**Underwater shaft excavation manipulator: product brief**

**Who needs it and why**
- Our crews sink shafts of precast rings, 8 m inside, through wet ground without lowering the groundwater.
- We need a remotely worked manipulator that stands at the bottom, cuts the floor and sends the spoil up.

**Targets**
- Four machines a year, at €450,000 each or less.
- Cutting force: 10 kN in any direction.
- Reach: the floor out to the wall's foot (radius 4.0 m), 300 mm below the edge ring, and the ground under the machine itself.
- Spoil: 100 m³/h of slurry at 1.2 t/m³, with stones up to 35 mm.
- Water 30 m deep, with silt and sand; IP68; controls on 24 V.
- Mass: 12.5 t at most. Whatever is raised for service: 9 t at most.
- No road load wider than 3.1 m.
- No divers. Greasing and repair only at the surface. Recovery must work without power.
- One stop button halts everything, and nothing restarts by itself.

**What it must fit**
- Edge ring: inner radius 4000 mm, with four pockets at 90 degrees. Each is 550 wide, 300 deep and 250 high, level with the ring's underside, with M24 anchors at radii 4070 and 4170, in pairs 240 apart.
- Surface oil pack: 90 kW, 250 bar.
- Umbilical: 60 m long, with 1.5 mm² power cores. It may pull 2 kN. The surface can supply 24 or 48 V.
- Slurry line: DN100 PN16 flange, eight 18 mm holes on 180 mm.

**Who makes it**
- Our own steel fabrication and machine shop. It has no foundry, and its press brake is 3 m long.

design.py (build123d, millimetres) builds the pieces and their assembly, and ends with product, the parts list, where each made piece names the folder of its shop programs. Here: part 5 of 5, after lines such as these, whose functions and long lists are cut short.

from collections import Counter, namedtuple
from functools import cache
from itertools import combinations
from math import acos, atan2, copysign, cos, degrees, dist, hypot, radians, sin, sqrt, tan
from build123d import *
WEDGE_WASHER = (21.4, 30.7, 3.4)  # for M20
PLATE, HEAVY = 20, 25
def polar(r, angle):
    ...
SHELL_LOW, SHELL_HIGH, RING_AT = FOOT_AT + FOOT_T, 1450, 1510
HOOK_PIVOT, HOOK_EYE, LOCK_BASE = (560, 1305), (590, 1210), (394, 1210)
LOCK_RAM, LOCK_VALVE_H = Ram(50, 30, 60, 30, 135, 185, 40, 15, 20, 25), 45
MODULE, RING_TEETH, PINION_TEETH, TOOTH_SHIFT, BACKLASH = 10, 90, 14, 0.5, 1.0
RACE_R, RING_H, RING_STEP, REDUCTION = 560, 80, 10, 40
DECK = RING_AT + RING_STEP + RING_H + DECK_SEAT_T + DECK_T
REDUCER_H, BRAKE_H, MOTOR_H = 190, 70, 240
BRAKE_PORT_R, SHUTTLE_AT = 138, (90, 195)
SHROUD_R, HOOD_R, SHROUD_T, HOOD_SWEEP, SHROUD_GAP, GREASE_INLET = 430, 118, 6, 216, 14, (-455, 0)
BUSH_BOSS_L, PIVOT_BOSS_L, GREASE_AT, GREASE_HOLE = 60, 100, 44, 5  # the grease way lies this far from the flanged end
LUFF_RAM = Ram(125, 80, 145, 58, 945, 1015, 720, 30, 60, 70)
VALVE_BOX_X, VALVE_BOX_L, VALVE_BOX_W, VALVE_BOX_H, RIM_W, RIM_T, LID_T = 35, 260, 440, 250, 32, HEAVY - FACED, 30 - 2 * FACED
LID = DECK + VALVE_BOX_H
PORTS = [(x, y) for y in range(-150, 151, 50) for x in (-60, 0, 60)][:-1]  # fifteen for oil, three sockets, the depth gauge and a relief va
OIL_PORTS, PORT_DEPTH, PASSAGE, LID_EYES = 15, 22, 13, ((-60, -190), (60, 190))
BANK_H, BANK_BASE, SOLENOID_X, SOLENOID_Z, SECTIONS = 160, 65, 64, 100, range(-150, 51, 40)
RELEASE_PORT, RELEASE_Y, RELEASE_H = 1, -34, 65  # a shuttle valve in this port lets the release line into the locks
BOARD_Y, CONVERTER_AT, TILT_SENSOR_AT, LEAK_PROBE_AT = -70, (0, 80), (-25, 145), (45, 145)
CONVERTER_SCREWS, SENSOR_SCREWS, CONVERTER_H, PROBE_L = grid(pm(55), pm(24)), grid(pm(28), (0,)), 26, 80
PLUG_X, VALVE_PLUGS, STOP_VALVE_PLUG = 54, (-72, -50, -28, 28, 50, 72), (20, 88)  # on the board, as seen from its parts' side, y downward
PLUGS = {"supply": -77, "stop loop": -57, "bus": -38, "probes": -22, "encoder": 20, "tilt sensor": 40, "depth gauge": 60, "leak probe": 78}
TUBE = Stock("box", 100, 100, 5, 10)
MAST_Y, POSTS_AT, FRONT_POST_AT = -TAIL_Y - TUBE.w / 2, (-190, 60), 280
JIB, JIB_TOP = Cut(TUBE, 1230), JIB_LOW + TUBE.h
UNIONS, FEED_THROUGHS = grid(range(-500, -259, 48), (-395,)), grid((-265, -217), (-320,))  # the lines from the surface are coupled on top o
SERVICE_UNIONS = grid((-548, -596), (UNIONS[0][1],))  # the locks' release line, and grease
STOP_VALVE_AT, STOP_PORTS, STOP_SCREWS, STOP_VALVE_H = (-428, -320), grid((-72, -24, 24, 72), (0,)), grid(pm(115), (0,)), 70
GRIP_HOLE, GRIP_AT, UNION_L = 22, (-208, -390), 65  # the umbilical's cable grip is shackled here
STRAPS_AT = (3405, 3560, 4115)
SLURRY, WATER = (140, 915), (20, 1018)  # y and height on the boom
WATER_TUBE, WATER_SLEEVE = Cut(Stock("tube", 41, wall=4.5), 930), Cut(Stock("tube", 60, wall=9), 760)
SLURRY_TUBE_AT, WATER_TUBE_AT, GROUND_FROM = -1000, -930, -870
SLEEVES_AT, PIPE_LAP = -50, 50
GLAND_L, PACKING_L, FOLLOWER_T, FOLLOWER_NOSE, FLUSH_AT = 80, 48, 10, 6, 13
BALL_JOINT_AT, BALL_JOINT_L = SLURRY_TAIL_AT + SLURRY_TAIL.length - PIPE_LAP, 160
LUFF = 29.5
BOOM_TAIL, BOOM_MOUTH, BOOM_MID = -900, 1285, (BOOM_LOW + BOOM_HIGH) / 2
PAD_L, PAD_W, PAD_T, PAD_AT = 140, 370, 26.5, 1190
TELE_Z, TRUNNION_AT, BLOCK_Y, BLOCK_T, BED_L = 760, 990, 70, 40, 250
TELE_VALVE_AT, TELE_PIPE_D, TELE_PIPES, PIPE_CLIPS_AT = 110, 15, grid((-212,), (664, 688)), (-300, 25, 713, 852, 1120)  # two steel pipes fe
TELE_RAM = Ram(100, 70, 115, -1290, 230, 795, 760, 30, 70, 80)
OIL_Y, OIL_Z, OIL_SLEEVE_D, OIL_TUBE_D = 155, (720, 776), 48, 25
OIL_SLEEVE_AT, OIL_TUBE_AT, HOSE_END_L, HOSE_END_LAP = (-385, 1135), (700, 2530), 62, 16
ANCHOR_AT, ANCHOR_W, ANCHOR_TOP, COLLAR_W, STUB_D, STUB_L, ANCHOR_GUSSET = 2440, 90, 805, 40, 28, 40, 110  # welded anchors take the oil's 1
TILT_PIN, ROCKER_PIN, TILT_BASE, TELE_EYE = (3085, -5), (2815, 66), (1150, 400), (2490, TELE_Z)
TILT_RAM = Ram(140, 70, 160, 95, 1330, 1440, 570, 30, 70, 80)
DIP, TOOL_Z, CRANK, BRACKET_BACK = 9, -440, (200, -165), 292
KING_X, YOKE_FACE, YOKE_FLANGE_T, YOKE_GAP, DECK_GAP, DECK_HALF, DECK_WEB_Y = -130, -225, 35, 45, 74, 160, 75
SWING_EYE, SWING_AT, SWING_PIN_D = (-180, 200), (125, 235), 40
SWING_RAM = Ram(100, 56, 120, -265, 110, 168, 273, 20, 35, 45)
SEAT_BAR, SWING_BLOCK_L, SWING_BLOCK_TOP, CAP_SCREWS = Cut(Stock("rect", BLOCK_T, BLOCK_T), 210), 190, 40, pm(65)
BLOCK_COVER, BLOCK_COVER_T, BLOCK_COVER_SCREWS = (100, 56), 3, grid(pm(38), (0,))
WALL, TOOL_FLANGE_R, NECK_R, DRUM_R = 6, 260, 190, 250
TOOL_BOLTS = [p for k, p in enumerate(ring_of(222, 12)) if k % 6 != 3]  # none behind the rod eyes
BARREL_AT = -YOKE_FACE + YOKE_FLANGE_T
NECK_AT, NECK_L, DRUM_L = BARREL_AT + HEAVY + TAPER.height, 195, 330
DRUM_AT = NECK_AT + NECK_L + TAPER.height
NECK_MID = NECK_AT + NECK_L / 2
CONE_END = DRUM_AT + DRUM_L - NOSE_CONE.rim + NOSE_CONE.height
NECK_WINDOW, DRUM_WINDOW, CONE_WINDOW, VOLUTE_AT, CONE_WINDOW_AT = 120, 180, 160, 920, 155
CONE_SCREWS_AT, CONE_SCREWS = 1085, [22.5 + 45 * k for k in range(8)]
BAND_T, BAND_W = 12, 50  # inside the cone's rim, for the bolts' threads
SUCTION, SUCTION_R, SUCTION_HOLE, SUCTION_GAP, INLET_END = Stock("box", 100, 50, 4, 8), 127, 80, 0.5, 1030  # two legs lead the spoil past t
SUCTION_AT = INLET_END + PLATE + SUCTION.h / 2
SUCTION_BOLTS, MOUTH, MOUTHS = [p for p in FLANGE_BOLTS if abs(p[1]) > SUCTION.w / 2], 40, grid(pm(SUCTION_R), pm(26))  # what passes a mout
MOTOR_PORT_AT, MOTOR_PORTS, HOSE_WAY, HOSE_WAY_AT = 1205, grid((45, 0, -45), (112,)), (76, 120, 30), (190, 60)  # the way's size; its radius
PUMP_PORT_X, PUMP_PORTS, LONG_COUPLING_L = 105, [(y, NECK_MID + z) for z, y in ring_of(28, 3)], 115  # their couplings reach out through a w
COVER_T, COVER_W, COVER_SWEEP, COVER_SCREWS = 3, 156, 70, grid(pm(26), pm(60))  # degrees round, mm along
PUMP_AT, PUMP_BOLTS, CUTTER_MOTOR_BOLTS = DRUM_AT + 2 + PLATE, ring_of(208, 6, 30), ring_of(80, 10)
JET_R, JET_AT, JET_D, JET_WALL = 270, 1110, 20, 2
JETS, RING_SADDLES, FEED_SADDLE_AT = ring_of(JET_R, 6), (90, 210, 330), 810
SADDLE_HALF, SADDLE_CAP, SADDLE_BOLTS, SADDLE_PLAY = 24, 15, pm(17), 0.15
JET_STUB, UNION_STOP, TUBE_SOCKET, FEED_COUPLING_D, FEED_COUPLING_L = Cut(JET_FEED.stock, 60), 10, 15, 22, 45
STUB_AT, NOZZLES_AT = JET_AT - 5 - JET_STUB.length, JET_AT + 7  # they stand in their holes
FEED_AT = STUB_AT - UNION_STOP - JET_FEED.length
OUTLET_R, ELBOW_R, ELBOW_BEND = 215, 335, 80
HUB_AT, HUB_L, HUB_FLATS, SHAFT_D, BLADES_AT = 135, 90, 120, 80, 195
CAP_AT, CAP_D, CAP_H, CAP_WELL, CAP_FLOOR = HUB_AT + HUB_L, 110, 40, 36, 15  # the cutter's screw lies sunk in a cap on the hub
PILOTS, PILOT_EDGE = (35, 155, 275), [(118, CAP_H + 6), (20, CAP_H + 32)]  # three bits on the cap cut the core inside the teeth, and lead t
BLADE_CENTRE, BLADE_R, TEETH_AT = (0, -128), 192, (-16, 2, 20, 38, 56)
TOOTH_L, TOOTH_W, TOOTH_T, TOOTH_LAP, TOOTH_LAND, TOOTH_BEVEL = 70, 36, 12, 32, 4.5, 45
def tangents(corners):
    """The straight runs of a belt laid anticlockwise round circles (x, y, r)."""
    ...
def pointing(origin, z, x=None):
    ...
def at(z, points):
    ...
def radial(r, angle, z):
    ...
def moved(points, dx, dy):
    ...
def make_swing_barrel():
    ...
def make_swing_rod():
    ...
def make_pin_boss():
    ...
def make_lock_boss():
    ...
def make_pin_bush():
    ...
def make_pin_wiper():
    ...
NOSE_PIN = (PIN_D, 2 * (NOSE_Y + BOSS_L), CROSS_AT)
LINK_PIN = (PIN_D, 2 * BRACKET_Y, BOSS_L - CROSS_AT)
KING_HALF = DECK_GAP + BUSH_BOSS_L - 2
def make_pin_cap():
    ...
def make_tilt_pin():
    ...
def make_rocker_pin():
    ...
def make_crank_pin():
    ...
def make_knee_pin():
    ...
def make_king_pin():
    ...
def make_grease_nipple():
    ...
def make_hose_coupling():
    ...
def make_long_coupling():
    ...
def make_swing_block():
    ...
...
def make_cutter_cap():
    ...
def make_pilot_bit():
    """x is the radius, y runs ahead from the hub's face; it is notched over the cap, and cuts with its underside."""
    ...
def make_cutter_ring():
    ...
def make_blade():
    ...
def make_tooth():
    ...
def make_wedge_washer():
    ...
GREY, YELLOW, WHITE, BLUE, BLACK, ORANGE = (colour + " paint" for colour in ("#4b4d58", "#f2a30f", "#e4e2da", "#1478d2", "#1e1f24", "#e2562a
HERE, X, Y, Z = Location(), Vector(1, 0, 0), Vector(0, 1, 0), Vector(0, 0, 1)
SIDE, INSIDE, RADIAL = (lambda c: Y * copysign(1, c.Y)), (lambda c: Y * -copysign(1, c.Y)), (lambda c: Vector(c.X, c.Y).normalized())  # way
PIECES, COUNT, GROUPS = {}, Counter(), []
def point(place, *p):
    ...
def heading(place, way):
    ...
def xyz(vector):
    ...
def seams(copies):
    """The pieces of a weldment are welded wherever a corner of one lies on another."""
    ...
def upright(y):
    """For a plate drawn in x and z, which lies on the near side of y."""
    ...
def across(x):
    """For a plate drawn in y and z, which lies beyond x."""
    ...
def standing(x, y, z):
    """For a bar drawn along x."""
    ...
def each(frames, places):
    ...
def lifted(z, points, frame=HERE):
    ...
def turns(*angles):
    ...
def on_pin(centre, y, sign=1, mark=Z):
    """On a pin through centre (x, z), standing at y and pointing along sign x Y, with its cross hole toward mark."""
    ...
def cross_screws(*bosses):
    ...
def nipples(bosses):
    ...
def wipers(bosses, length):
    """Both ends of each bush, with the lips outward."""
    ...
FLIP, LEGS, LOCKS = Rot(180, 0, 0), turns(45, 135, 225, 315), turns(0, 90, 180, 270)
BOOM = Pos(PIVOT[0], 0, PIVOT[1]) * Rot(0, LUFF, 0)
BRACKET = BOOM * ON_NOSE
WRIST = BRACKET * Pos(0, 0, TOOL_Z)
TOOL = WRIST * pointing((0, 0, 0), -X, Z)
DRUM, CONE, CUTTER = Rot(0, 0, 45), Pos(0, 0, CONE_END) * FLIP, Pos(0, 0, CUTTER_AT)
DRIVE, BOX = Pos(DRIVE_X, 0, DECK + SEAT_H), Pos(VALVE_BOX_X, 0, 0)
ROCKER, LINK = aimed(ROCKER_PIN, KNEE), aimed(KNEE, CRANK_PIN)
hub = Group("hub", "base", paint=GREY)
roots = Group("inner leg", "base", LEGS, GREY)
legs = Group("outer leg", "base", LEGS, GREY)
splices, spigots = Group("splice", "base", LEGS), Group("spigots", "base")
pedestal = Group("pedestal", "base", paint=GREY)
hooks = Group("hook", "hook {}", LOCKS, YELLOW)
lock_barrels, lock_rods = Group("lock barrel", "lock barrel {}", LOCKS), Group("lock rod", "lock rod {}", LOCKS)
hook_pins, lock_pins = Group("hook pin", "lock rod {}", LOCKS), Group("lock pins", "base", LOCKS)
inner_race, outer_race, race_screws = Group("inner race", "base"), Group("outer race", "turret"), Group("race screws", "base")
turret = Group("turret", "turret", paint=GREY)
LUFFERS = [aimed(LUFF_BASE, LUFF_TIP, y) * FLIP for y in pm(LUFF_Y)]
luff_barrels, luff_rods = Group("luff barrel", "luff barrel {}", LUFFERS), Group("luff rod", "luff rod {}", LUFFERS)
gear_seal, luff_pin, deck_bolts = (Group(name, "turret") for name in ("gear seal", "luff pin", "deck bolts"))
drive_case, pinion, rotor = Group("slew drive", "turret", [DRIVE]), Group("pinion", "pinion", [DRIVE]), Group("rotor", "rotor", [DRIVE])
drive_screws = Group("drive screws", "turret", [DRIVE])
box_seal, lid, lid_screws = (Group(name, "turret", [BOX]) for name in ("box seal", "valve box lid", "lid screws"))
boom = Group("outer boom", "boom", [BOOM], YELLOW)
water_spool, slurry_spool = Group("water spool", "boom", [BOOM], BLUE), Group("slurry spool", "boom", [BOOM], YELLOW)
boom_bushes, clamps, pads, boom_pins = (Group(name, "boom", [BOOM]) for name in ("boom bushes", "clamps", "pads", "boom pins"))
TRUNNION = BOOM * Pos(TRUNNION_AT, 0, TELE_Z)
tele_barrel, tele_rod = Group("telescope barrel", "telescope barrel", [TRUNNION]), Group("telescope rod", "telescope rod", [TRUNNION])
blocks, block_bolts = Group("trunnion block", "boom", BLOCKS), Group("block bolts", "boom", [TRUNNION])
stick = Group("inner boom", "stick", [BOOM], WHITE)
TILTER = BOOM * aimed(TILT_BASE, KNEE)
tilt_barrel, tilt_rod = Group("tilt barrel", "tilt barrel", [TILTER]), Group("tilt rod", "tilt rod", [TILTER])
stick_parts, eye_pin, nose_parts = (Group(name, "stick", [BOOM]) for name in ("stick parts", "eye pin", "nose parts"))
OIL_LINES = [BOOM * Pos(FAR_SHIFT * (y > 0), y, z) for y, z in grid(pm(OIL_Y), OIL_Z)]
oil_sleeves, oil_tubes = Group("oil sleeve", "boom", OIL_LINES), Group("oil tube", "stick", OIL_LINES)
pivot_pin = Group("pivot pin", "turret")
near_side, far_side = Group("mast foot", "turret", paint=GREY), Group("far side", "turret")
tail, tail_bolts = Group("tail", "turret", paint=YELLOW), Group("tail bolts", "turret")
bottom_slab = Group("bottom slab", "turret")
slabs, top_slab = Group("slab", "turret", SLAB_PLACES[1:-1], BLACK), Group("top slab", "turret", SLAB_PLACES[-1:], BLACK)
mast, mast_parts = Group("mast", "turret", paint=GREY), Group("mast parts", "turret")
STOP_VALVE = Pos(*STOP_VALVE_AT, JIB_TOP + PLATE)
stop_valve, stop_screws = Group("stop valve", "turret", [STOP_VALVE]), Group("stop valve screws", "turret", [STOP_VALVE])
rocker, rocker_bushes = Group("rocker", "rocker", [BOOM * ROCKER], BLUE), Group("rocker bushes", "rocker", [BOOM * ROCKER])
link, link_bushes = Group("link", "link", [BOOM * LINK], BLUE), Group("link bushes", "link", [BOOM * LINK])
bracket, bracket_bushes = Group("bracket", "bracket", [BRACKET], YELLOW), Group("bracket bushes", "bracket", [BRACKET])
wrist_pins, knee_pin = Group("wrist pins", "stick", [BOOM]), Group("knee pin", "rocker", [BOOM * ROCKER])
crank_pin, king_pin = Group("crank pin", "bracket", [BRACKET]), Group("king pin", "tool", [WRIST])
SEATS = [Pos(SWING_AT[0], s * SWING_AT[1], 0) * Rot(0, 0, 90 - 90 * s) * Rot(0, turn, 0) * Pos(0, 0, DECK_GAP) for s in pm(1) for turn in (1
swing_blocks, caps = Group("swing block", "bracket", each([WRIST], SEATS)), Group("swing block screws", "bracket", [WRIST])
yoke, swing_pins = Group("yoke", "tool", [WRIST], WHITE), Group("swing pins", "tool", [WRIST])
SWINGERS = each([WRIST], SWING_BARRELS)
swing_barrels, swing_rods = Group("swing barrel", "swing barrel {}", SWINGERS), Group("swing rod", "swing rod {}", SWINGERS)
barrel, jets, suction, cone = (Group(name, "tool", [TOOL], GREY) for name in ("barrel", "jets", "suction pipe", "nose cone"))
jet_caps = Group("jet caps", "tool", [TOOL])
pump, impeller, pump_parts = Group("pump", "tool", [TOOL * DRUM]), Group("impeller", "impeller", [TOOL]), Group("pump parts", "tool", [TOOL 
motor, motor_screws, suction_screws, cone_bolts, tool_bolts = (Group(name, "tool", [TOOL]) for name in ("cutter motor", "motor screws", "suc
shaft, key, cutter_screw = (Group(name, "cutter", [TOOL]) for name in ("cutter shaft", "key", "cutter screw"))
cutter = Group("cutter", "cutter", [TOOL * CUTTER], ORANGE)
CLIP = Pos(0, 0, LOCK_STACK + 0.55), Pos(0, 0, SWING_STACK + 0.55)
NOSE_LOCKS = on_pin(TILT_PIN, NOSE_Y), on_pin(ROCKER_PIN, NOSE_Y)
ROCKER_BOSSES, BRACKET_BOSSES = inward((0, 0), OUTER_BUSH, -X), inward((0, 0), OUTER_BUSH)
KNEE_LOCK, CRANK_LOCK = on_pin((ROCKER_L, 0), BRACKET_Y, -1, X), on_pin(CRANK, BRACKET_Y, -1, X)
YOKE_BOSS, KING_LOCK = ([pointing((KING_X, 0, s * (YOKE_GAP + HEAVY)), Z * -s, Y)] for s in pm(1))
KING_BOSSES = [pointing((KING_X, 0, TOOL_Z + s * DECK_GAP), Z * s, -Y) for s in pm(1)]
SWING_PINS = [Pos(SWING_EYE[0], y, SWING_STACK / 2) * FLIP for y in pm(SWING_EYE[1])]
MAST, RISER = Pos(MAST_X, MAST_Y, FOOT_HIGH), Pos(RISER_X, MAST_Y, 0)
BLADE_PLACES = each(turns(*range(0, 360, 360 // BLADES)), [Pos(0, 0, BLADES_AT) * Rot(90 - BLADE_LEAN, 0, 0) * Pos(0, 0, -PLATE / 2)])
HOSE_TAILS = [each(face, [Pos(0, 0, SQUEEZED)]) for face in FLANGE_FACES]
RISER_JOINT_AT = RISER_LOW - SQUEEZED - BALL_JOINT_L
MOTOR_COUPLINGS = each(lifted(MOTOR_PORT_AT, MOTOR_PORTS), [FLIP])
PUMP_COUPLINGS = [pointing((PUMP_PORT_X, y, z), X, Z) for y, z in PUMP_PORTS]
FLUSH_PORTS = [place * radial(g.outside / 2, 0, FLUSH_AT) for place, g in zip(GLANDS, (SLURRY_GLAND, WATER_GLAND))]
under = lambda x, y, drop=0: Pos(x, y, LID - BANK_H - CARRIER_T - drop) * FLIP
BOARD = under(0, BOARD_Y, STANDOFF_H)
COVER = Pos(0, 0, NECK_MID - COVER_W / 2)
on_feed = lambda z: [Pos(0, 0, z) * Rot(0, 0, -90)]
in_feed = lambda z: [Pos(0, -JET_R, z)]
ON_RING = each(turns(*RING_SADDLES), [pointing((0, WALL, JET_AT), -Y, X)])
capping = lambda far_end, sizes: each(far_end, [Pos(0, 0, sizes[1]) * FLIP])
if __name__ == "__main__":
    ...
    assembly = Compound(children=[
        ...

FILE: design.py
        *bracket_bushes.add(make_pin_bush, KING_BOSSES[:1], Z, 65),  # Pin bush
        *bracket_bushes.add(make_pin_bush, KING_BOSSES[1:], -Z, 65),  # Pin bush
        *bracket_bushes.add(make_pin_wiper, wipers(BRACKET_BOSSES + KING_BOSSES, BUSH_BOSS_L), travel=15, alone=True),  # Pin wiper
        *bracket_bushes.add(make_grease_nipple, nipples(BRACKET_BOSSES + KING_BOSSES), travel=20),  # Grease nipple
        *wrist_pins.add(make_rocker_pin, on_pin(ROCKER_PIN, NOSE_PIN[1] / 2, -1), travel=480, finish=BLUE),  # Rocker pin
        *wrist_pins.add(make_tilt_pin, on_pin(TILT_PIN, NOSE_PIN[1] / 2, -1), travel=480, finish=YELLOW),  # Tilt pin
        *wrist_pins.screws("Cross screw", cross_screws(*NOSE_LOCKS)),  # Cross screw
        *knee_pin.add(make_knee_pin, KNEE_LOCK, travel=350, finish=BLUE),  # Knee pin
        *knee_pin.screws("Cross screw", cross_screws(KNEE_LOCK)),  # Cross screw
        *knee_pin.add(make_pin_cap, capping(KNEE_LOCK, LINK_PIN), -Y, 30, kind="Blue cap", finish=BLUE),  # Blue cap
        *crank_pin.add(make_crank_pin, CRANK_LOCK, travel=350, finish=YELLOW),  # Crank pin
        *crank_pin.screws("Cross screw", cross_screws(CRANK_LOCK)),  # Cross screw
        *crank_pin.add(make_pin_cap, capping(CRANK_LOCK, LINK_PIN), -Y, 30, kind="Yellow cap", finish=YELLOW),  # Yellow cap
        *yoke.add(make_yoke_flange, [across(YOKE_FACE - YOKE_FLANGE_T) * Rot(0, 0, 90)]),  # Yoke flange
        *yoke.add(make_yoke_plate, [Pos(0, 0, z) for z in (-YOKE_GAP - HEAVY, YOKE_GAP)], X),  # Yoke plate
        *yoke.add(make_pin_boss, YOKE_BOSS, -Z, kind="White boss"),  # White boss
        *yoke.add(make_lock_boss, KING_LOCK, Z, kind="White lock boss"),  # White lock boss
        *king_pin.add(make_king_pin, [pointing((KING_X, 0, KING_HALF), -Z, Y)], travel=280, finish=YELLOW),  # King pin
        *king_pin.screws("Cross screw", cross_screws(KING_LOCK)),  # Cross screw

        *swing_barrels.add(make_swing_barrel, travel=200),  # Swing barrel
        *swing_rods.add(make_swing_rod, [Pos(dist(SWING_AT, SWING_EYE), 0, 0)]),  # Swing rod
        *swing_blocks.add(make_swing_block, finish=YELLOW),  # Swing block
        *swing_blocks.add(make_swing_bearing, travel=50),  # Swing bearing
        *swing_blocks.add(make_block_cover, [Pos(0, 0, BLOCK_T)], travel=20, finish=YELLOW),  # Block cover
        *swing_blocks.screws("Plate screw", lifted(BLOCK_T + BLOCK_COVER_T, BLOCK_COVER_SCREWS)),  # Plate screw
        *caps.screws("Cap screw", each(SEATS, [pointing((x, SWING_BLOCK_TOP, BLOCK_T / 2), Y) for x in CAP_SCREWS])),  # Cap screw
        *swing_pins.add(make_swing_pin, SWING_PINS, Z, finish="zinc steel"),  # Swing pin
        *swing_pins.add(make_large_circlip, each(SWING_PINS, CLIP[1:]), travel=20),  # Large circlip

        *barrel.add(make_barrel_flange, [Pos(0, 0, BARREL_AT)]),  # Barrel flange
        *barrel.add(make_taper, [Pos(0, 0, NECK_AT) * FLIP], Z),  # Taper
        *barrel.add(make_neck, [Pos(0, 0, NECK_AT) * DRUM]),  # Neck
        *barrel.add(make_taper, [Pos(0, 0, NECK_AT + NECK_L)]),  # Taper
        *barrel.add(make_drum, [Pos(0, 0, DRUM_AT) * DRUM]),  # Drum
        *barrel.add(make_pump_bulkhead, [Pos(0, 0, PUMP_AT - PLATE) * DRUM], travel=350),  # Pump bulkhead
        *barrel.add(make_rib, each(LOCKS, [pointing((0, WALL, NECK_MID), -Y, X)]), RADIAL),  # Rib
        *barrel.add(make_port_plate, [Rot(0, 0, -135) * COVER], RADIAL, finish=ORANGE),  # Port plate
        *jets.add(make_jet_ring, [Pos(0, 0, JET_AT)], finish="stainless steel"),  # Jet ring
        *jets.add(make_jet_stub, [standing(0, -JET_R, STUB_AT) * Rot(90, 0, 0)], -Z, finish="stainless steel"),  # Jet stub
        *jets.add(make_jet_union, in_feed(STUB_AT - UNION_STOP), -Z),  # Jet union
        *jets.add(make_jet_feed, [standing(0, -JET_R, FEED_AT) * Rot(90, 0, 0)], -Z, finish="stainless steel"),  # Jet feed
        *jets.add(make_feed_coupling, in_feed(FEED_AT), -Z),  # Feed coupling
        *jets.add(make_feed_stay, on_feed(FEED_AT - PLATE / 2), Y, 50),  # Feed stay
        *jets.add(make_ring_saddle, ON_RING, lambda c: -RADIAL(c), 50),  # Ring saddle
        *jets.add(make_feed_saddle, on_feed(FEED_SADDLE_AT), Y, 50),  # Feed saddle
        *jets.add(make_jet_nozzle, [standing(x, y, NOZZLES_AT) for x, y in JETS], Z, finish="stainless steel"),  # Jet nozzle
        *jet_caps.add(make_ring_cap, ON_RING, RADIAL, 30, finish="stainless steel"),  # Ring cap
        *jet_caps.add(make_feed_cap, on_feed(FEED_SADDLE_AT), RADIAL, 30, finish="stainless steel"),  # Feed cap
        *jet_caps.screws("Saddle bolt", each(ON_RING + on_feed(FEED_SADDLE_AT), [pointing((JET_R + SADDLE_CAP, y, WALL), X) for y in SADDLE_BOLTS])),  # Saddle bolt
        *pump.add(make_pump, travel=700),  # Pump
        *impeller.add(make_impeller),  # Impeller
        *pump_parts.screws("Pump screw", lifted(PUMP_AT + PLATE, PUMP_BOLTS)),  # Pump screw
        *pump_parts.add(make_discharge_elbow, way=X),  # Discharge elbow
        *pump_parts.add(make_long_coupling, PUMP_COUPLINGS, travel=130),  # Long coupling
        *pump_parts.add(make_name_plate, [Rot(0, 0, -90) * COVER], -Y, finish=ORANGE),  # Name plate
        *pump_parts.screws("Plate screw", cover_screw_places(NECK_R + COVER_T, -90, NECK_MID)),  # Plate screw
        *suction.add(make_suction_flange, [Pos(0, 0, INLET_END)]),  # Suction flange
        *suction.add(make_suction_cross, [Pos(-SUCTION_R, 0, SUCTION_AT)]),  # Suction cross
        *suction.add(make_suction_leg, each(turns(0, 180), [standing(SUCTION_R, 0, SUCTION_AT)]), Z),  # Suction leg
        *suction_screws.screws("Pump screw", lifted(INLET_END + PLATE, SUCTION_BOLTS)),  # Pump screw
        *cone.add(make_nose_cone, [CONE]),  # Nose cone
        *cone.add(make_nose_plate, [Pos(0, 0, CONE_END)]),  # Nose plate
        *cone.add(make_cone_band, [Pos(0, 0, CONE_SCREWS_AT - BAND_W / 2)], -Z),  # Cone band
        *motor.add(make_cutter_motor, way=-Z, travel=700),  # Cutter motor
        *shaft.add(make_cutter_shaft),  # Cutter shaft
        *motor_screws.screws("Housing screw", lifted(CONE_END + PLATE, CUTTER_MOTOR_BOLTS)),  # Housing screw
        *motor_screws.add(make_hose_coupling, MOTOR_COUPLINGS, travel=30),  # Hose coupling
        *cone_bolts.screws("Cone bolt", [radial(DRUM_R, a, CONE_SCREWS_AT) for a in CONE_SCREWS]),  # Cone bolt
        *key.add(make_key, KEY_PLACES, travel=30),  # Key
        *cutter.add(make_cutter_ring, [Pos(0, 0, -HEAVY)]),  # Cutter ring
        *cutter.add(make_blade, BLADE_PLACES, Z),  # Blade
        *cutter.add(make_cutter_hub, [Pos(0, 0, HUB_AT)]),  # Cutter hub
        *cutter.add(make_tooth, each(BLADE_PLACES, [Pos(*BLADE_CENTRE, PLATE) * turn * Pos(BLADE_R - TOOTH_LAP, 0, 0) for turn in turns(*TEETH_AT)]), travel=20),  # Tooth
        *cutter.add(make_cutter_cap, [Pos(0, 0, CAP_AT)]),  # Cutter cap
        *cutter.add(make_pilot_bit, each(turns(*PILOTS), [Pos(0, 0, CAP_AT) * upright(TOOTH_T / 2)]), Z),  # Pilot bit
        *cutter_screw.add(make_wedge_washer, [CUTTER * Pos(0, 0, CAP_AT + CAP_FLOOR)], travel=80),  # Wedge washer
        *cutter_screw.screws("Cutter bolt", [CUTTER * Pos(0, 0, CAP_AT + CAP_FLOOR + WEDGE_WASHER[2])], 120),  # Cutter bolt
        *tool_bolts.screws("Tool bolt", each(lifted(-YOKE_FACE, TOOL_BOLTS), [FLIP]), alone=True),  # Tool bolt
    ])

    def unit(fixed, *moving, frame=0):
        """The step that puts a bought unit in, with its moving parts."""
        step = fixed.steps(frame)[0]
        return [{**step, "put": [name for group in (fixed, *moving) for name in group.names(frame=frame)]}]

    def units(fixed, moving):
        return [step for k in range(len(fixed.frames)) for step in unit(fixed, moving, frame=k)]

    def in_blocks(name, barrels, rods_, pillows, way, frame=0):
        """A cylinder gets its two blocks on the bench, and goes into their recesses with them."""
        steps = unit(barrels, rods_, frame=frame) + [step for k in (0, 1) for step in pillows.aside(Z, 60, frame=2 * frame + k)]
        return [{"group": name, "steps": steps}, {"put": ["@" + name], "from": xyz(way), "travel": 400}]

    def hook_in(k):
        """Hook and cylinder go in together, a little low, so that the toe passes under its catch; then they are lifted to their pins."""
        group, put = hooks.aside(X, 350, unit(lock_barrels, lock_rods, frame=k), hook_pins.steps(k), frame=k)
        return [group, {"put": put["put"], "path": [[0, 0, -3], xyz(heading(LOCKS[k], X) * put["travel"])]}]

    def hinge(name, on, moves, place, axis, centre=(0, 0, 0), **words):
        return {"name": name, "type": "hinge", "on": on, "moves": moves, "at": xyz(point(place, *centre)), "axis": xyz(heading(place, axis)), **words}

    def xz(p):
        return p[0], 0, p[1]

    # Each cylinder: its barrels, its rods, the body that carries it, and the body that it moves
    CYLINDERS = [(lock_barrels, lock_rods, "base", "hook {}"), (luff_barrels, luff_rods, "turret", "boom"), (tele_barrel, tele_rod, "boom", "stick"),
                 (tilt_barrel, tilt_rod, "stick", "rocker"), (swing_barrels, swing_rods, "bracket", "tool")]
    RAMS = [(b, r, barrels.body.format(n), rods_.body.format(n), on, moves.format(n)) for barrels, rods_, on, moves in CYLINDERS for n, (b, r) in enumerate(zip(barrels.copies, rods_.copies), 1)]
    BODIES = {}
    for group in GROUPS:
        for copy in group.copies:
            BODIES.setdefault(group.body.format(copy.frame + 1), []).append(copy.name)
    ALL = [copy for group in GROUPS for copy in group.copies]
    BODY_OF = {name: body for body, names in BODIES.items() for name in names}

    def fitted(ending, into, how):
        """Joins each copy whose name ends so to the nearest one that it goes into."""
        seats = [c for c in ALL if c.kind.endswith(into)]
        return [[c.name, min((s for s in seats if BODY_OF[s.name] == BODY_OF[c.name]), key=lambda s: s.solid.distance_to(c.place.position)).name, how] for c in ALL if c.kind.endswith(ending)]

    CUT = [(0, -22, -400, 70, 0, 1.5), (-14, -3, -100, 80, -20, 1.1), (14, -3, -100, 80, 20, 1.3), (-14, 0, 0, 105, -20, 1.2), (0, -32, -600, 40, 0, 1.3)]

    # Hoses and leads. Ends are (body, place), with z out of the fitting; runs are (body, frame, points).
    def line(d, start, end, *runs, finish="black rubber"):
        points = [(start[0], start[1].position), *[(body, point(frame, *p)) for body, frame, run in runs for p in run], (end[0], end[1].position)]
        ways = [heading(start[1], Z), *[((b - a).normalized() + (c - b).normalized()).normalized() for (_, a), (_, b), (_, c) in zip(points, points[1:], points[2:])], -heading(end[1], Z)]
        return {"d": d, "finish": finish, "through": [[body, xyz(p), xyz(way)] for (body, p), way in zip(points, ways)]}

    def end(body, frame, p, way):
        return body, frame * pointing(p, way)

    def beside(points, dx, dy, dz):
        return [(x + dx, y + dy, z + dz) for x, y, z in points]

    def strap(z, corners):
        """A cable tie round the rear post and what is laid on it: circles (x, y, r)."""
        points = [["turret", xyz(p + Z * z), xyz((b - a).normalized())] for a, b in tangents(corners) for p in (a, b)]
        return {"d": 6, "finish": "white plastic", "through": points + points[:1]}

    def tie(lines, n):
        """A cable tie round lines that run side by side, at their nth point."""
        (body, first, way), (_, last, _) = lines[0]["through"][n], lines[-1]["through"][n]
        span = Vector(last) - Vector(first)
        plane = Plane(first, x_dir=Vector(way).cross(span).cross(Vector(way)), z_dir=way)
        place, r = plane.location, lines[0]["d"] / 2 + 2.5
        ends = [(span.dot(plane.x_dir), range(-90, 91, 60)), (0, range(90, 271, 60))]
        points = [[body, xyz(point(place, *moved([polar(r, a)], x, 0)[0])), xyz(heading(place, polar(1, a + 90)))] for x, angles in ends for a in angles]
        return {"d": 5, "finish": "white plastic", "through": points + points[:1]}

    UNDER_PLATE, UNDER_VALVE = at(JIB_TOP + PLATE - UNION_L, UNIONS + FEED_THROUGHS), at(JIB_TOP + PLATE - 45, moved(STOP_PORTS, *STOP_VALVE_AT))
    UMBILICAL = UNDER_PLATE[:3] + UNDER_VALVE[:2] + UNDER_PLATE[3:5] + UNDER_VALVE[2:] + UNDER_PLATE[5:]  # bank, pump, two drains, cutter, jet water, two leads
    TOP = [end("turret", HERE, p, -Z) for p in UMBILICAL]
    PORT = [end("turret", BOX, (x, y, LID + LID_T + 45), Z) for x, y in PORTS]
    SOCKET_PINS = [end("turret", BOX, (x, y, LID + LID_T - 16), -Z) for x, y in PORTS[OIL_PORTS:-1]]
    RELEASE = [end("turret", BOX * Pos(*PORTS[RELEASE_PORT]), (0, y, LID + LID_T + RELEASE_H), Z) for y in (0, RELEASE_Y)]  # to the locks, from the surface
    PORT[RELEASE_PORT] = RELEASE[0]
    SERVICES = [end("turret", HERE, p, -Z) for p in at(JIB_TOP + PLATE - UNION_L, SERVICE_UNIONS)]
    service = lambda k: ("turret", HERE, [(*SERVICE_UNIONS[k], 4780), *beside([(-352, -331, 4380), (-352, -331, 4090), (-420, -300, 3640), (-585, -270, 3206), (-690, -215, 2702), (-680, -140, 2380)], 14 * k, 0, 0)])
    down_mast = lambda k: ("turret", HERE, [(*UMBILICAL[k][:2], 4780), *beside([(-345, -385, 4380), (-345, -385, 4090)], k % 3 * 30, k // 3 * 28 - 30, 0)])
    up_from = lambda k: ("turret", BOX, [(PORTS[k][0] - 25, PORTS[k][1] * 0.85, LID + 190)])
    gap = lambda k: ("turret", HERE, beside([(-290, -32, 2075)], 0, k % 3 * 32, k // 3 * 34))
    hanging = lambda k: ("turret", HERE, beside([(-440, -370, 3640), (-600, -314, 3206), (-714, -260, 2702), (-720, -182, 2336), (-540, -80, 2110)], k * 36 - 36, 0, 0))
    loop = lambda k: ("turret", HERE, beside([(-560, -314, 3690), (-860, -271, 3490), (-1000, -229, 3240), (-960, -186, 3040), (-760, -150, 3030)], -k * 14, k * 26, 30 - k * 18))
    in_guide = lambda k: ("boom", BOOM, beside([(-1020, -110, 290), (-880, -110, 280)], 0, k * 12, k * 30))
    inside = lambda k: ("stick", BOOM, beside([(x, -132, 170) for x in (-100, 2220, 2380)], k * 30, 0, k * 30) + beside([(2550, -10, 160), (2620, -20, 80)], k * 30, -k * 15, k * 10))
    # The luff cylinders swing to and fro over the lid, so their hoses and the probe's lead make loops
    to_luff = lambda n, k: ("turret", HERE, beside([(0, -210, 2260), (90, -220, 2310), (160, -160, 2270), (80, -90, 2150)], 0, k * 30, k * 30) if n == 1
                            else beside([(10, -150, 2200), (60, 10, 2300), (120, 130, 2260), (70, 190, 2170)], k * 30, k * 30, k * 20))
    side_up = lambda k: ("turret", HERE, beside([(-510, -25, 2110), (-550, -200, 2130), (-520, -325, 2300), (-380, -330, 2750)], k * -24, 0, 0))
    tail_in = lambda k: [("turret", HERE, beside([(-560, -30, 2200), (-760, -30, 2700), (-800, -40, 3150), (-560, -20, 3400)], -k * 26, 0, 0)), ("boom", BOOM, [(x, k * 24 - 24, 510) for x in (-1020, -880)]), ("stick", BOOM, [(900, k * 24 - 24, 515)])]
    on_barrel = lambda body, frame, c, x, y, height=45: end(body, frame, (x, y, c.tube / 2 + height - 11), -X)
    LOCK_PORTS = [[end(f"lock barrel {n}", lock, (LOCK_BASE[0] + x, 0, LOCK_BASE[1] + LOCK_VALVE_H), Z) for n, lock in enumerate(LOCKS, 1)] for x in (53, 82)]  # to open, to shut
    CUTTER_PORTS = [("tool", TOOL * place * Pos(0, 0, 45)) for place in MOTOR_COUPLINGS]
    WAY_IN = [(300, 86, 450), (187, 90, 545), (135, 86, 640), (195, HOSE_WAY_AT[1] + 3, 800), (208, HOSE_WAY_AT[1], 880), (208, HOSE_WAY_AT[1] - 2, 975)]  # radius, angle, z
    in_barrel = lambda k: ("tool", TOOL * DRUM, [point(Rot(0, 0, angle), r, 28 * (k - 1), z) for r, angle, z in WAY_IN])
    OIL_END = (OIL_TUBE_AT[1] - HOSE_END_LAP + HOSE_END_L, 0, 0)
    PUMP_ENDS = [("tool", TOOL * DRUM * place * Pos(0, 0, LONG_COUPLING_L)) for place in PUMP_COUPLINGS]
    LOCK_PROBES = [end(f"lock barrel {n}", lock, (LOCK_BASE[0] + 50, 18, LOCK_BASE[1] + LOCK_VALVE_H - 8), Y) for n, lock in enumerate(LOCKS, 1)]
    PIPE_ENDS = [[end("boom", BOOM, (x, y, z), way) for x, way in ((PIPE_CLIPS_AT[0], -X), (PIPE_CLIPS_AT[0], X), (PIPE_CLIPS_AT[-1] + PLATE, -X), (PIPE_CLIPS_AT[-1] + PLATE, X))] for y, z in TELE_PIPES]
    on_tele = lambda x, y, z, way: end("telescope barrel", TRUNNION, (x, y, TELE_RAM.tube / 2 + z), way)
    on_post = lambda y: ("turret", HERE, [(POSTS_AT[0] - TUBE.w / 2 - 14, MAST_Y + y, z) for z in (3750, STRAPS_AT[1], STRAPS_AT[0], 3200)])
    POST_CORNERS = [(POSTS_AT[0] + x, MAST_Y + y, TUBE.r + 3.5) for x, y in ((-40, -40), (40, -40), (40, 40), (-40, 40))]
    plug = lambda x, y: end("turret", BOX * BOARD, (x, -y, 11), Z)
    on_converter = lambda y: end("turret", BOX * under(*CONVERTER_AT), (30, y, CONVERTER_H), Z)
    round_carrier = lambda y, to: ("turret", BOX, [(45, y, DECK + 22), (86, y, DECK + 45), (86, y, LID - BANK_H), (PORTS[OIL_PORTS + to][0], PORTS[OIL_PORTS + to][1], LID - 50)])

    PUMP_LINES = [line(28, TOP[3 + k], PUMP_ENDS[k], down_mast(3 + k), loop(k), in_guide(k), inside(k),
                       ("bracket", BRACKET, beside([(-470, -170, 150), (-400, -250, -170), (-270, -360, -450), (-150, -350, -390), (-230, -240, -170), (-400, 20, -110)], 0, -k * 30, k * 12)),
                       ("tool", TOOL * DRUM, [(340, PUMP_PORTS[k][0] - 20, PUMP_PORTS[k][1])])) for k in range(3)]
    DRAIN_LINE = line(20, TOP[6], CUTTER_PORTS[0], down_mast(6), loop(3), in_guide(3), inside(3),
                      ("bracket", BRACKET, [(-560, -40, 170), (-640, 120, 0), (-480, 330, -180)]), ("tool", TOOL, [(20, 420, 290), (-120, 350, 310)]), in_barrel(0))
    SWING_LINES = [line(20, end("stick", OIL_LINES[k], OIL_END, X), on_barrel("swing barrel 1", SWINGERS[0], SWING_RAM, SWING_RAM.start + 25, k * 30 - 15, 26), ("stick", BOOM, [(2690, -195, OIL_Z[k] - 40)]),
                        ("bracket", BRACKET, beside([(70, -235, 321), (10, -290, -154), (40, -370, -440), (200, -400, -530), (430, -380, -490)], k * 22, 0, k * 14))) for k in range(2)]

    # Oil, 250 bar from the pack at the surface: P, T and drain to the valve bank, whose six sections feed slew, luff, telescope, tilt, swing and locks.
    #   Pump and cutter have their own pairs, switched at the surface, which pass the stop valve on the jib. Jet water, 10 bar, also flushes the slurry gland.
    #   The open centres vent the oil tubes as the boom telescopes, and the slew lines, so that the shuttle valve lets the slew brake set.
    #   Hoses end in crimped swivel nuts; where several meet at one port they share a tee
    # Release without power: a hand pump at the surface, kept vented and padlocked, feeds the locks' opening line through the release valve on the lid.
    #   It lifts their check valves, 0.3 l opens all four, and the oil behind the pistons leaves by the bank's open centre.
    # Grease: a lubricator at the surface feeds the slew gear's room through the deck.
    # Stop: J14 sends 24 V, behind F3, up to the button, whose two contacts feed K1 and K2. These lie in series in the valve rail; when either drops, the spools centre,
    #   the holding valves shut, the slew brake sets, and the stop valve opens and joins each pair's P to its T, so that cutter and pump stop too.
    #   Each relay holds itself by its second contact: after a stop or a loss of power it stays off until the reset button, on J14, is pressed.
    #   The controller reads the node between the two, and allows the reset, by Q15, only if neither contact has welded. A reset starts nothing.
    # Valve rail, 24 V 6.4 A: Q1 to Q12 on J8 to J13 drive two solenoids of 0.8 A a section. Q13 and Q14 on J16 shut the stop valve's two bypasses,
    #   by the third socket, each on its own start command, which a stop cancels.
    #   The solenoid that opens the locks also needs K3, which a key switch at the surface closes by J14.
    # Wet harness, 24 V 1.1 A behind its own self-resetting fuse F4, with CAN: J3 and J4 by the second socket to the cylinders' probes and the slew encoder.
    #   The locks' probes tell shut, within 5.5 degrees of the drawn place, from stalled or open: the arm moves only with all four shut, and is hoisted only with all four open.
    #   The swing probes join the same bus at the surface, by the jib's second feed-through; the bus is terminated there and in the tilt cylinder.
    # Dry rail, 24 V 0.5 A behind F2, which never leaves the box: J5 tilt sensor, J6 depth gauge, and U2.
    # 5 V 0.5 A from U2: controller, bus driver, and the leak probe on J7.
    CABLES = [
        # Slurry: pump to boom, boom to riser
        line(115, end("tool", TOOL * DRUM, (ELBOW_R, 0, VOLUTE_AT - ELBOW_BEND - 90), -Z), ("stick", BOOM * HOSE_TAILS[1][0] * Pos(0, 0, 130)),
             ("bracket", BRACKET, [(-250, 330, -150)]), ("stick", BOOM, [(3330, 300, 380), (3020, 210, 740)])),
        line(115, ("boom", BOOM * HOSE_TAILS[0][0] * Pos(0, 0, 130)), end("turret", RISER, (0, 0, RISER_JOINT_AT), -Z),
             ("boom", BOOM, [(-1340, 300, 690)]), ("turret", HERE, [(-600, 400, 3040), (-880, 380, 2775), (-1120, 100, 2770), (-1235, -280, 2955)])),
        # From the surface to the valve box
        *[line(28, TOP[k], PORT[6 + k], down_mast(k), hanging(k), gap(k), up_from(6 + k)) for k in range(3)],
        line(22, TOP[10], PORT[15], down_mast(10), on_post(-15), ("turret", HERE, [(-370, -420, 2800), (-500, -360, 2330), (-560, -240, 2170), (-520, -40, 2160)]), gap(9), up_from(15), finish="#5a2a33 plastic"),
        line(9, end("turret", STOP_VALVE, (0, 80, STOP_VALVE_H / 2), Y), PORT[17], ("turret", HERE, [(-420, -200, 4930), (-330, -305, 4380), (-330, -305, 4090)]), on_post(15),
             ("turret", HERE, [(-370, -390, 2800), (-490, -330, 2340), (-540, -230, 2195), (-500, -20, 2200)]), gap(13), up_from(17)),
        *[strap(z, POST_CORNERS + [(POSTS_AT[0] - TUBE.w / 2 - 14, MAST_Y + y, 14.5) for y in (15, -15)]) for z in STRAPS_AT[:2]],
        strap(STRAPS_AT[2], POST_CORNERS[:3] + [(-285, -331, 18), (-330, -305, 8), (-345, -331, 18), (-345, -415, 18)]),
        # The locks' release line, and grease for the slew gear
        line(12, SERVICES[0], RELEASE[1], service(0), ("turret", HERE, [(-500, -55, 2235)]), gap(12), ("turret", BOX, [(-90, -90, LID + 290), (-15, -175, LID + 210)])),
        line(12, SERVICES[1], end("turret", HERE, (*GREASE_INLET, DECK + 45), Z), service(1), ("turret", HERE, [(-640, -70, 2080), (-480, -10, 1850)])),
        # Pump motor, through the boom: P, T and drain; the cutter motor's drain runs with them
        *PUMP_LINES, DRAIN_LINE, *[tie([*PUMP_LINES, DRAIN_LINE], n) for n in (5, 8)],
        # Cutter motor, by the far oil tubes
        *[line(28, TOP[7 + k], end("boom", OIL_LINES[2 + k], (OIL_SLEEVE_AT[0] - STUB_L, 0, 0), -X), down_mast(7 + k), ("turret", HERE, beside([(-560, -330, 3750), (-620, -320, 3520), (-400, -320, 3440)], 0, k * 30, 0)),
               ("boom", BOOM, [(-850, -230, OIL_Z[k]), (-840, -20, OIL_Z[k]), (-770, 130, OIL_Z[k])])) for k in range(2)],
        *[line(25, end("stick", OIL_LINES[2 + k], OIL_END, X), CUTTER_PORTS[1 + k], ("stick", BOOM, [(2600, 190, OIL_Z[k] - 20), (2780, 260, 620 + 40 * k), (3080, 400, 250 + 40 * k)]),
               ("tool", TOOL, [(-20 - 30 * k, 420, 170), (-170 - 25 * k, 330 - 15 * k, 280)]), in_barrel(1 + k)) for k in range(2)],
        # Jet water
        line(28, TOP[9], end("boom", BOOM, (WATER_TUBE_AT - PLATE - 45, *WATER), -X),
             ("turret", HERE, [(-260, -390, 4760), (-60, -330, 4560), (160, -300, 4390), (150, -300, 4130), (-40, -280, 3960), (-330, -190, 3860), (-420, -50, 3990)]), ("boom", BOOM, [(-1200, *WATER)])),
        line(6, *[("stick", BOOM * place * Pos(0, 0, 20)) for place in FLUSH_PORTS], ("stick", BOOM, [(SLEEVES_AT - FLUSH_AT, y, z) for y, z in ((290, 965), (235, WATER[1]))])),
        line(22, end("stick", BOOM, (SLEEVES_AT + WATER_SLEEVE.length + PLATE + 45, *WATER), X), end("tool", TOOL, (0, -JET_R, FEED_AT - FEED_COUPLING_L), -Z),
             ("stick", BOOM, [(1500, 10, 900), (2250, -20, 870), (2700, -20, 820), (2950, -230, 430)]), ("bracket", BRACKET, [(-90, -290, -130), (-170, -330, -400)])),
        # Slew motor with its drain and its brake pipe, and luff cylinders
        *[line(22, PORT[k], end("turret", DRIVE, (-40, y, REDUCER_H + BRAKE_H + 195), -X), ("turret", HERE, [(150, y * 1.3, 2170)])) for k, y in ((2, -72), (14, 72))],
        line(14, PORT[8], end("turret", DRIVE, (-88, 0, REDUCER_H + BRAKE_H + 120), -X), ("turret", HERE, [(160, -15, 2110)])),
        line(8, end("turret", DRIVE, (SHUTTLE_AT[0], 0, REDUCER_H + BRAKE_H + SHUTTLE_AT[1]), X), end("turret", DRIVE, (BRAKE_PORT_R, 0, REDUCER_H + BRAKE_H + 20), Z),
             ("turret", DRIVE, [(BRAKE_PORT_R, 0, REDUCER_H + BRAKE_H + z) for z in (145, 80)]), finish=GREY),
        *[line(20, PORT[3 * k], end(f"luff barrel {n}", frame, (x, 0, LUFF_RAM.tube / 2 + 45), Z), to_luff(n, k)) for n, frame in enumerate(LUFFERS, 1) for k, x in enumerate((780, 830))],
        # Locks: both lines hang in a loop on the slew axis, then run from cylinder to cylinder
        *[line(12, PORT[port], LOCK_PORTS[k][1], up_from(port), ("turret", HERE, [(-110, y * 0.8, 2080), (-122, y, 1900), (-125, y, 1640), (-90, y * 0.8, 1430), (0, y / 14, 1230)]),
               ("base", HERE, [(y / 14, 40, 880), (y / 14, 160, 790), (y / 14, 280, 920), (y / 4, 320, 1130), (y / 3, 410, 1210), (y / 4, 435 + 25 * k, 1300)])) for k, (port, y) in enumerate(((1, -210), (13, 210)))],
        *[line(12, LOCK_PORTS[k][n], LOCK_PORTS[k][(n + 1) % 4], ("base", LOCKS[n], [(445 + 25 * k, 80, 1300), (275 + 15 * k, 275 + 15 * k, 1145), (80, 445 + 25 * k, 1300)])) for k in range(2) for n in (1, 2, 3)],
        # Telescope cylinder, tilt cylinder, and the swing cylinders by the near oil tubes
        *[line(20, PORT[9 + k], PIPE_ENDS[k][0], up_from(9 + k), gap(3 + k), side_up(k), ("boom", BOOM, [(-680 - 25 * k, -345, 450), (-560 - 25 * k, -260, TELE_PIPES[k][1])])) for k in range(2)],
        *[line(TELE_PIPE_D, *PIPE_ENDS[k][1:3], finish="stainless steel") for k in range(2)],
        *[line(16, PIPE_ENDS[k][3], on_tele(TELE_VALVE_AT + 18 - 36 * k, -15, 32, Z), ("boom", BOOM, [(1215 - 15 * k, -225, 770 + 10 * k), (1200 - 35 * k, -130, 930), (1140 - 36 * k, -50, 965)])) for k in range(2)],
        line(TELE_PIPE_D, on_tele(TELE_VALVE_AT - 35, -15, 21, -X), on_tele(TELE_RAM.start + 115, -15, 21, X), finish="stainless steel"),
        *[line(20, PORT[11 + k], on_barrel("tilt barrel", TILTER, TILT_RAM, 195, k * 40 - 20), up_from(11 + k), gap(5 + k), *tail_in(2 * k)) for k in range(2)],
        *[line(20, PORT[4 + k], end("boom", OIL_LINES[k], (OIL_SLEEVE_AT[0] - STUB_L, 0, 0), -X), up_from(4 + k), gap(7 + k), side_up(2 + k),
               ("boom", BOOM, [(-700 - 25 * k, -310, 520), (-640 - 25 * k, -240, OIL_Z[k])])) for k in range(2)],
        *SWING_LINES, *[tie(SWING_LINES, n) for n in (2, 3, 4)],

        *[line(16, *[end(f"swing barrel {n + 1}", frame, (SWING_RAM.start + 45 + 30 * (k == n), 0, SWING_RAM.tube / 2 + 22), Z) for n, frame in enumerate(SWINGERS)],
               ("bracket", WRIST, [(310 + 30 * k, y, z) for y, z in ((-400, -80), (-250, -170), (250, -170), (400, -80))])) for k in range(2)],
        # Sensor harness, from the second socket
        line(9, PORT[16], end("turret", DRIVE, (-29, 0, REDUCER_H + BRAKE_H + MOTOR_H + 28), -X), ("turret", HERE, [(110, 90, 2220)])),
        line(9, PORT[16], end("luff barrel 2", LUFFERS[1], (855, 0, LUFF_RAM.tube / 2 + 25), X), ("luff barrel 2", LUFFERS[1], [(880, -30, 310), (1010, 0, 190)])),
        line(12, PORT[16], on_tele(TELE_RAM.start + 60, 0, 32, Z), up_from(16), gap(11),
             ("turret", HERE, [(-500, -20, 2185), (-530, -220, 2100), (-440, -375, 2160), (-190, -390, 2290), (60, -385, 2490), (175, -350, 2700)]),
             ("boom", BOOM, [(-394, -275, 481), (-571, -220, 874), (-484, -150, 968), (-300, -50, 938)])),
        line(9, PORT[16], LOCK_PROBES[1], up_from(16), ("turret", HERE, [(-125, 150, 2080), (-130, 190, 1900), (-140, 212, 1640), (-110, 180, 1430), (20, 0, 1230)]),
             ("base", HERE, [(-30, 40, 880), (-30, 160, 790), (-30, 280, 920), (-70, 320, 1130), (-90, 410, 1220)])),
        *[line(9, LOCK_PROBES[n], LOCK_PROBES[(n + 1) % 4], ("base", LOCKS[n], [(420, 130, 1230), (300, 320, 1170), (90, 440, 1305), (-50, 455, 1305)])) for n in (1, 2, 3)],
        line(9, PORT[16], on_barrel("tilt barrel", TILTER, TILT_RAM, 195, 0), up_from(16), gap(10), *tail_in(1)),
        line(9, TOP[11], end("swing barrel 2", SWINGERS[1], (SWING_RAM.start + 95, 0, SWING_RAM.tube / 2 + 12), X), down_mast(11), loop(4), in_guide(4), inside(4),
             ("bracket", BRACKET, [(-330, 60, 80), (-150, 240, -150), (40, 340, -300), (170, 350, -430)])),
        # In the valve box
        *[line(6, plug(-PLUG_X, y), end("turret", BOX, (-SOLENOID_X, section, LID - SOLENOID_Z), -X), ("turret", BOX, [(-72, y + BOARD_Y, DECK + 35), (-88, section, DECK + 75), (-90, section, DECK + 122)])) for y, section in zip(VALVE_PLUGS, SECTIONS)],
        line(6, on_converter(-15), SOCKET_PINS[0], round_carrier(110, 0)),
        line(6, on_converter(15), plug(PLUG_X, PLUGS["supply"]), ("turret", BOX, [(25, y, DECK + 25) for y in (30, -110)])),
        *[line(5, plug(PLUG_X, PLUGS[name]), SOCKET_PINS[to], ("turret", BOX, [(40, PLUGS[name] + BOARD_Y + 30, DECK + 25)]), round_carrier(85 + 10 * to, to))
          for name, to in (("stop loop", 0), ("bus", 0), ("probes", 1), ("encoder", 1), ("depth gauge", 3))],
        line(5, plug(*STOP_VALVE_PLUG), SOCKET_PINS[2], round_carrier(75, 2)),
        line(5, plug(PLUG_X, PLUGS["tilt sensor"]), end("turret", BOX * under(*TILT_SENSOR_AT), (0, 0, 28), Z), ("turret", BOX, [(30, 10, DECK + 25), (-10, 115, DECK + 25)])),
        line(4, plug(PLUG_X, PLUGS["leak probe"]), end("turret", BOX, (*LEAK_PROBE_AT, LID - BANK_H), Z), ("turret", BOX, [(70, 50, DECK + 35), (84, 135, DECK + 60), (78, 145, LID - BANK_H + 25)])),
    ]

    product = {
        "name": "Underwater shaft excavation robot",
        "yearly": 4,
        "pieces": PIECES,
        "bodies": BODIES,
        "joins": [
            *seams(hub.copies + roots.copies), *seams(barrel.copies + jets.copies),
            *[seam for group in GROUPS if group.paint and group not in (hub, roots, barrel, jets) for seam in seams(group.copies)],
            *[["Pedestal foot-1", name, "rests"] for name in hub.names("Landing pad")],  # four spigots keep it from turning and four hooks from tipping
            *[[name, "Hub ring-1", "press"] for name in spigots.names()],
            ["Gear seal-1", "Shroud floor-1", "press"],
            ["Grey cap-1", "Pivot pin-1", "press"], ["Blue cap-1", "Knee pin-1", "press"], ["Yellow cap-1", "Crank pin-1", "press"],
            *fitted("bush", "boss", "press"),
            *fitted("bearing", "block", "press"),
            *fitted("wiper", "bush", "press"),  # the wipers lie in their grooves and the packings in their boxes, squeezed by the pins and tubes
            *fitted(("Slurry seal", "Water seal"), "gland", "press"),
            *fitted("circlip", ("Lock pin", "Hook pin", "Swing pin", "Oil tube"), "snap"),
            *[["Riser-1", f"Riser end-{n}", "crimp"] for n in (1, 2)],
            *[[f"Oil sleeve-{n + 1}", f"Sleeve clamp-{n // 2 + k}", "clamp"] for n in range(4) for k in (1, 3)],
            *[[f"Oil tube-{n}", "Tube clamp-1", "clamp"] for n in (1, 2)],
            *[["Jet ring-1", name, "clamp"] for name in jet_caps.names("Ring cap")], ["Jet feed-1", "Feed cap-1", "clamp"],
        ],
        "joints": [
            # The legs lie in the tool's way: the controller lifts it over them, and works each range only where it is clear
            hinge("slew", "base", "turret", HERE, Z, (0, 0, RING_AT + (RING_H + RING_STEP) / 2), range=[-190, 190]),
            hinge("luff", "turret", "boom", BOOM, Y, range=[-10 - LUFF, 55 - LUFF]),
            {"name": "telescope", "type": "slide", "on": "boom", "moves": "stick", "at": xyz(point(BOOM, PAD_AT, 0, BOOM_MID)), "axis": xyz(heading(BOOM, X)), "range": [-700, 50]},
            hinge("tilt", "stick", "bracket", BRACKET, -Y, range=[-10, 125]),
            hinge("swing", "bracket", "tool", WRIST, Z, (KING_X, 0, 0), range=[-40, 40]),
            hinge("cutter", "tool", "cutter", TOOL, Z, (0, 0, CONE_END)),
            hinge("pump", "tool", "impeller", TOOL, Z, (0, 0, PUMP_AT)),
            hinge("pinion", "turret", "pinion", DRIVE, Z),
            hinge("slew rotor", "turret", "rotor", DRIVE, Z, (0, 0, REDUCER_H)),
            hinge("rocker", "stick", "rocker", BOOM * ROCKER, Y),
            hinge("link", "rocker", "link", BOOM * LINK, Y),
            *[hinge(f"lock {n}", "base", f"hook {n}", lock, -Y, xz(HOOK_PIVOT), range=[0, 15]) for n, lock in enumerate(LOCKS, 1)],
            *[hinge(barrel_, on, barrel_, b.place, Y) for b, r, barrel_, rod, on, moves in RAMS],
            *[{"name": rod, "type": "slide", "on": barrel_, "moves": rod, "at": xyz(b.place.position), "axis": xyz(heading(b.place, X))} for b, r, barrel_, rod, on, moves in RAMS],
        ],
        "loops": [
            {"between": ["link", "bracket"], "at": xyz(point(BRACKET, *xz(CRANK))), "axis": [0, 1, 0]},
            *[{"between": [rod, moves], "at": xyz(r.place.position), "axis": xyz(heading(r.place, Y))} for b, r, barrel_, rod, on, moves in RAMS],
        ],
        "couples": [
            {"follows": "pinion", "drive": "slew", "ratio": -RING_TEETH / PINION_TEETH, "between": ["Slew pinion-1", "Inner race-1"]},
            {"follows": "slew rotor", "drive": "pinion", "ratio": REDUCTION, "between": ["Slew sun shaft-1", "Slew pinion-1"], "unit": True},
        ],
        # 200 bar gives at least the rated value, and 250 the peak, at the worst place and in the weaker direction; where the levers give more, the controller holds
        # the pressure down to the peak. The cylinders brake by their holding valves. Luff and swing have two cylinders each; "by" names one
        "drives": [
            {"joint": "slew", "by": ["Slew motor-1", "Slew motor shaft-1"], "rated": 52000, "peak": 60000, "speed": 9, "brake": True},
            {"joint": "luff", "by": ["Luff barrel-1", "Luff rod-1"], "rated": 130000, "peak": 165000, "speed": 3, "brake": True},
            {"joint": "telescope", "by": ["Telescope barrel-1", "Telescope rod-1"], "rated": 80000, "peak": 100000, "speed": 80, "brake": True},
            {"joint": "tilt", "by": ["Tilt barrel-1", "Tilt rod-1"], "rated": 25000, "peak": 31000, "speed": 8, "brake": True},
            {"joint": "swing", "by": ["Swing barrel-1", "Swing rod-1"], "rated": 25000, "peak": 31000, "speed": 8, "brake": True},
            {"joint": "cutter", "by": ["Cutter motor-1", "Cutter shaft-1"], "rated": 2800, "peak": 3500, "speed": 360},
            {"joint": "pump", "by": ["Pump-1", "Impeller-1"], "rated": 150, "peak": 190, "speed": 10800},
            *[{"joint": f"lock {n}", "by": [f"Lock barrel-{n}", f"Lock rod-{n}"], "rated": 2000, "peak": 2500, "speed": 10, "brake": True} for n in range(1, 5)],
        ],
        "tools": [{"on": "Cutter hub-1", "at": xyz(point(TOOL * CUTTER, 0, 0, CAP_AT + CAP_H)), "payload_kg": 1000}],
        "cables": CABLES,
        "order": [
            *hub.steps(), *roots.steps(), *legs.aside(X, 300), *splices.steps(), *spigots.steps(), *pedestal.aside(Z, 300),
            *[step for k in range(len(LOCKS)) for step in hook_in(k)], *lock_pins.steps(),
            *unit(inner_race, outer_race), *race_screws.steps(),
            *turret.aside(Z, 450, gear_seal.steps(), units(luff_barrels, luff_rods), luff_pin.steps()), *deck_bolts.steps(),
            *unit(drive_case, pinion, rotor), *drive_screws.steps(), *box_seal.steps(), *lid.aside(Z, 300), *lid_screws.steps(),
            *boom.aside(Z, 400, in_blocks("telescope cylinder", tele_barrel, tele_rod, blocks, heading(BOOM, Z)), block_bolts.steps(),
                        water_spool.aside(-X, 1000), slurry_spool.aside(-X, 1100), boom_bushes.steps(), units(oil_sleeves, oil_tubes), clamps.steps(),
                        stick.aside(X, 2800, unit(tilt_barrel, tilt_rod), stick_parts.steps()), eye_pin.steps(), pads.steps(), nose_parts.steps()),
            *pivot_pin.steps(), *boom_pins.steps(),
            *near_side.aside(-Y, 200), *far_side.steps(), *tail.aside(-X, 500), *tail_bolts.steps(), *bottom_slab.steps(), *slabs.aside(Z, 200), *top_slab.aside(Z, 200),
            *mast.aside(Z, 200), *mast_parts.steps(), *stop_valve.aside(Z, 150), *stop_screws.steps(),
            *rocker.aside(-Z, 500, rocker_bushes.steps()), *bracket.aside(X, 400, bracket_bushes.steps()), *wrist_pins.steps(),
            *link.aside(Z, 300, link_bushes.steps()), *knee_pin.steps(), *crank_pin.steps(),
            *yoke.aside(-X, 250), *king_pin.steps(),
            *[step for k, way in enumerate((-Y, Y)) for step in in_blocks(f"swing cylinder {k + 1}", swing_barrels, swing_rods, swing_blocks, way, k)], *caps.steps(), *swing_pins.steps(),
            *barrel.aside(Z, 200, jets.aside(Z, 800, jet_caps.steps()), unit(pump, impeller), pump_parts.steps(), suction.aside(Z, 200), suction_screws.steps(),
                          cone.aside(Z, 450, unit(motor, shaft), motor_screws.steps()), cone_bolts.steps(), key.steps(), cutter.aside(Z, 300), cutter_screw.steps()),
            *tool_bolts.steps(),
        ],
        "show": [{"move": {**dict(zip(("slew", "luff", "telescope", "tilt", "swing"), pose)), "cutter": 180 * n}, "seconds": seconds} for n, (*pose, seconds) in enumerate(CUT, 1)],
        "spec": {
            "grams": 11000000,
            "volts": 24,
            "ip": 68,
            "mates": [["Outlet flange-1", "PCD 180"]],
            "flows": [{"of": "water", "bar": 4, "bore": 90, "in": xyz(point(BOOM, BALL_JOINT_AT, *SLURRY)), "out": xyz(point(BOOM, SLURRY_TUBE_AT + PLATE, *SLURRY))}],
        },
        "stands": False,
        "mounted": legs.names("Sole"),  # bolted down in the pockets of the shaft's cutting-edge ring
        "digs": cutter.names() + cutter_screw.names() + cone.names(),
    }
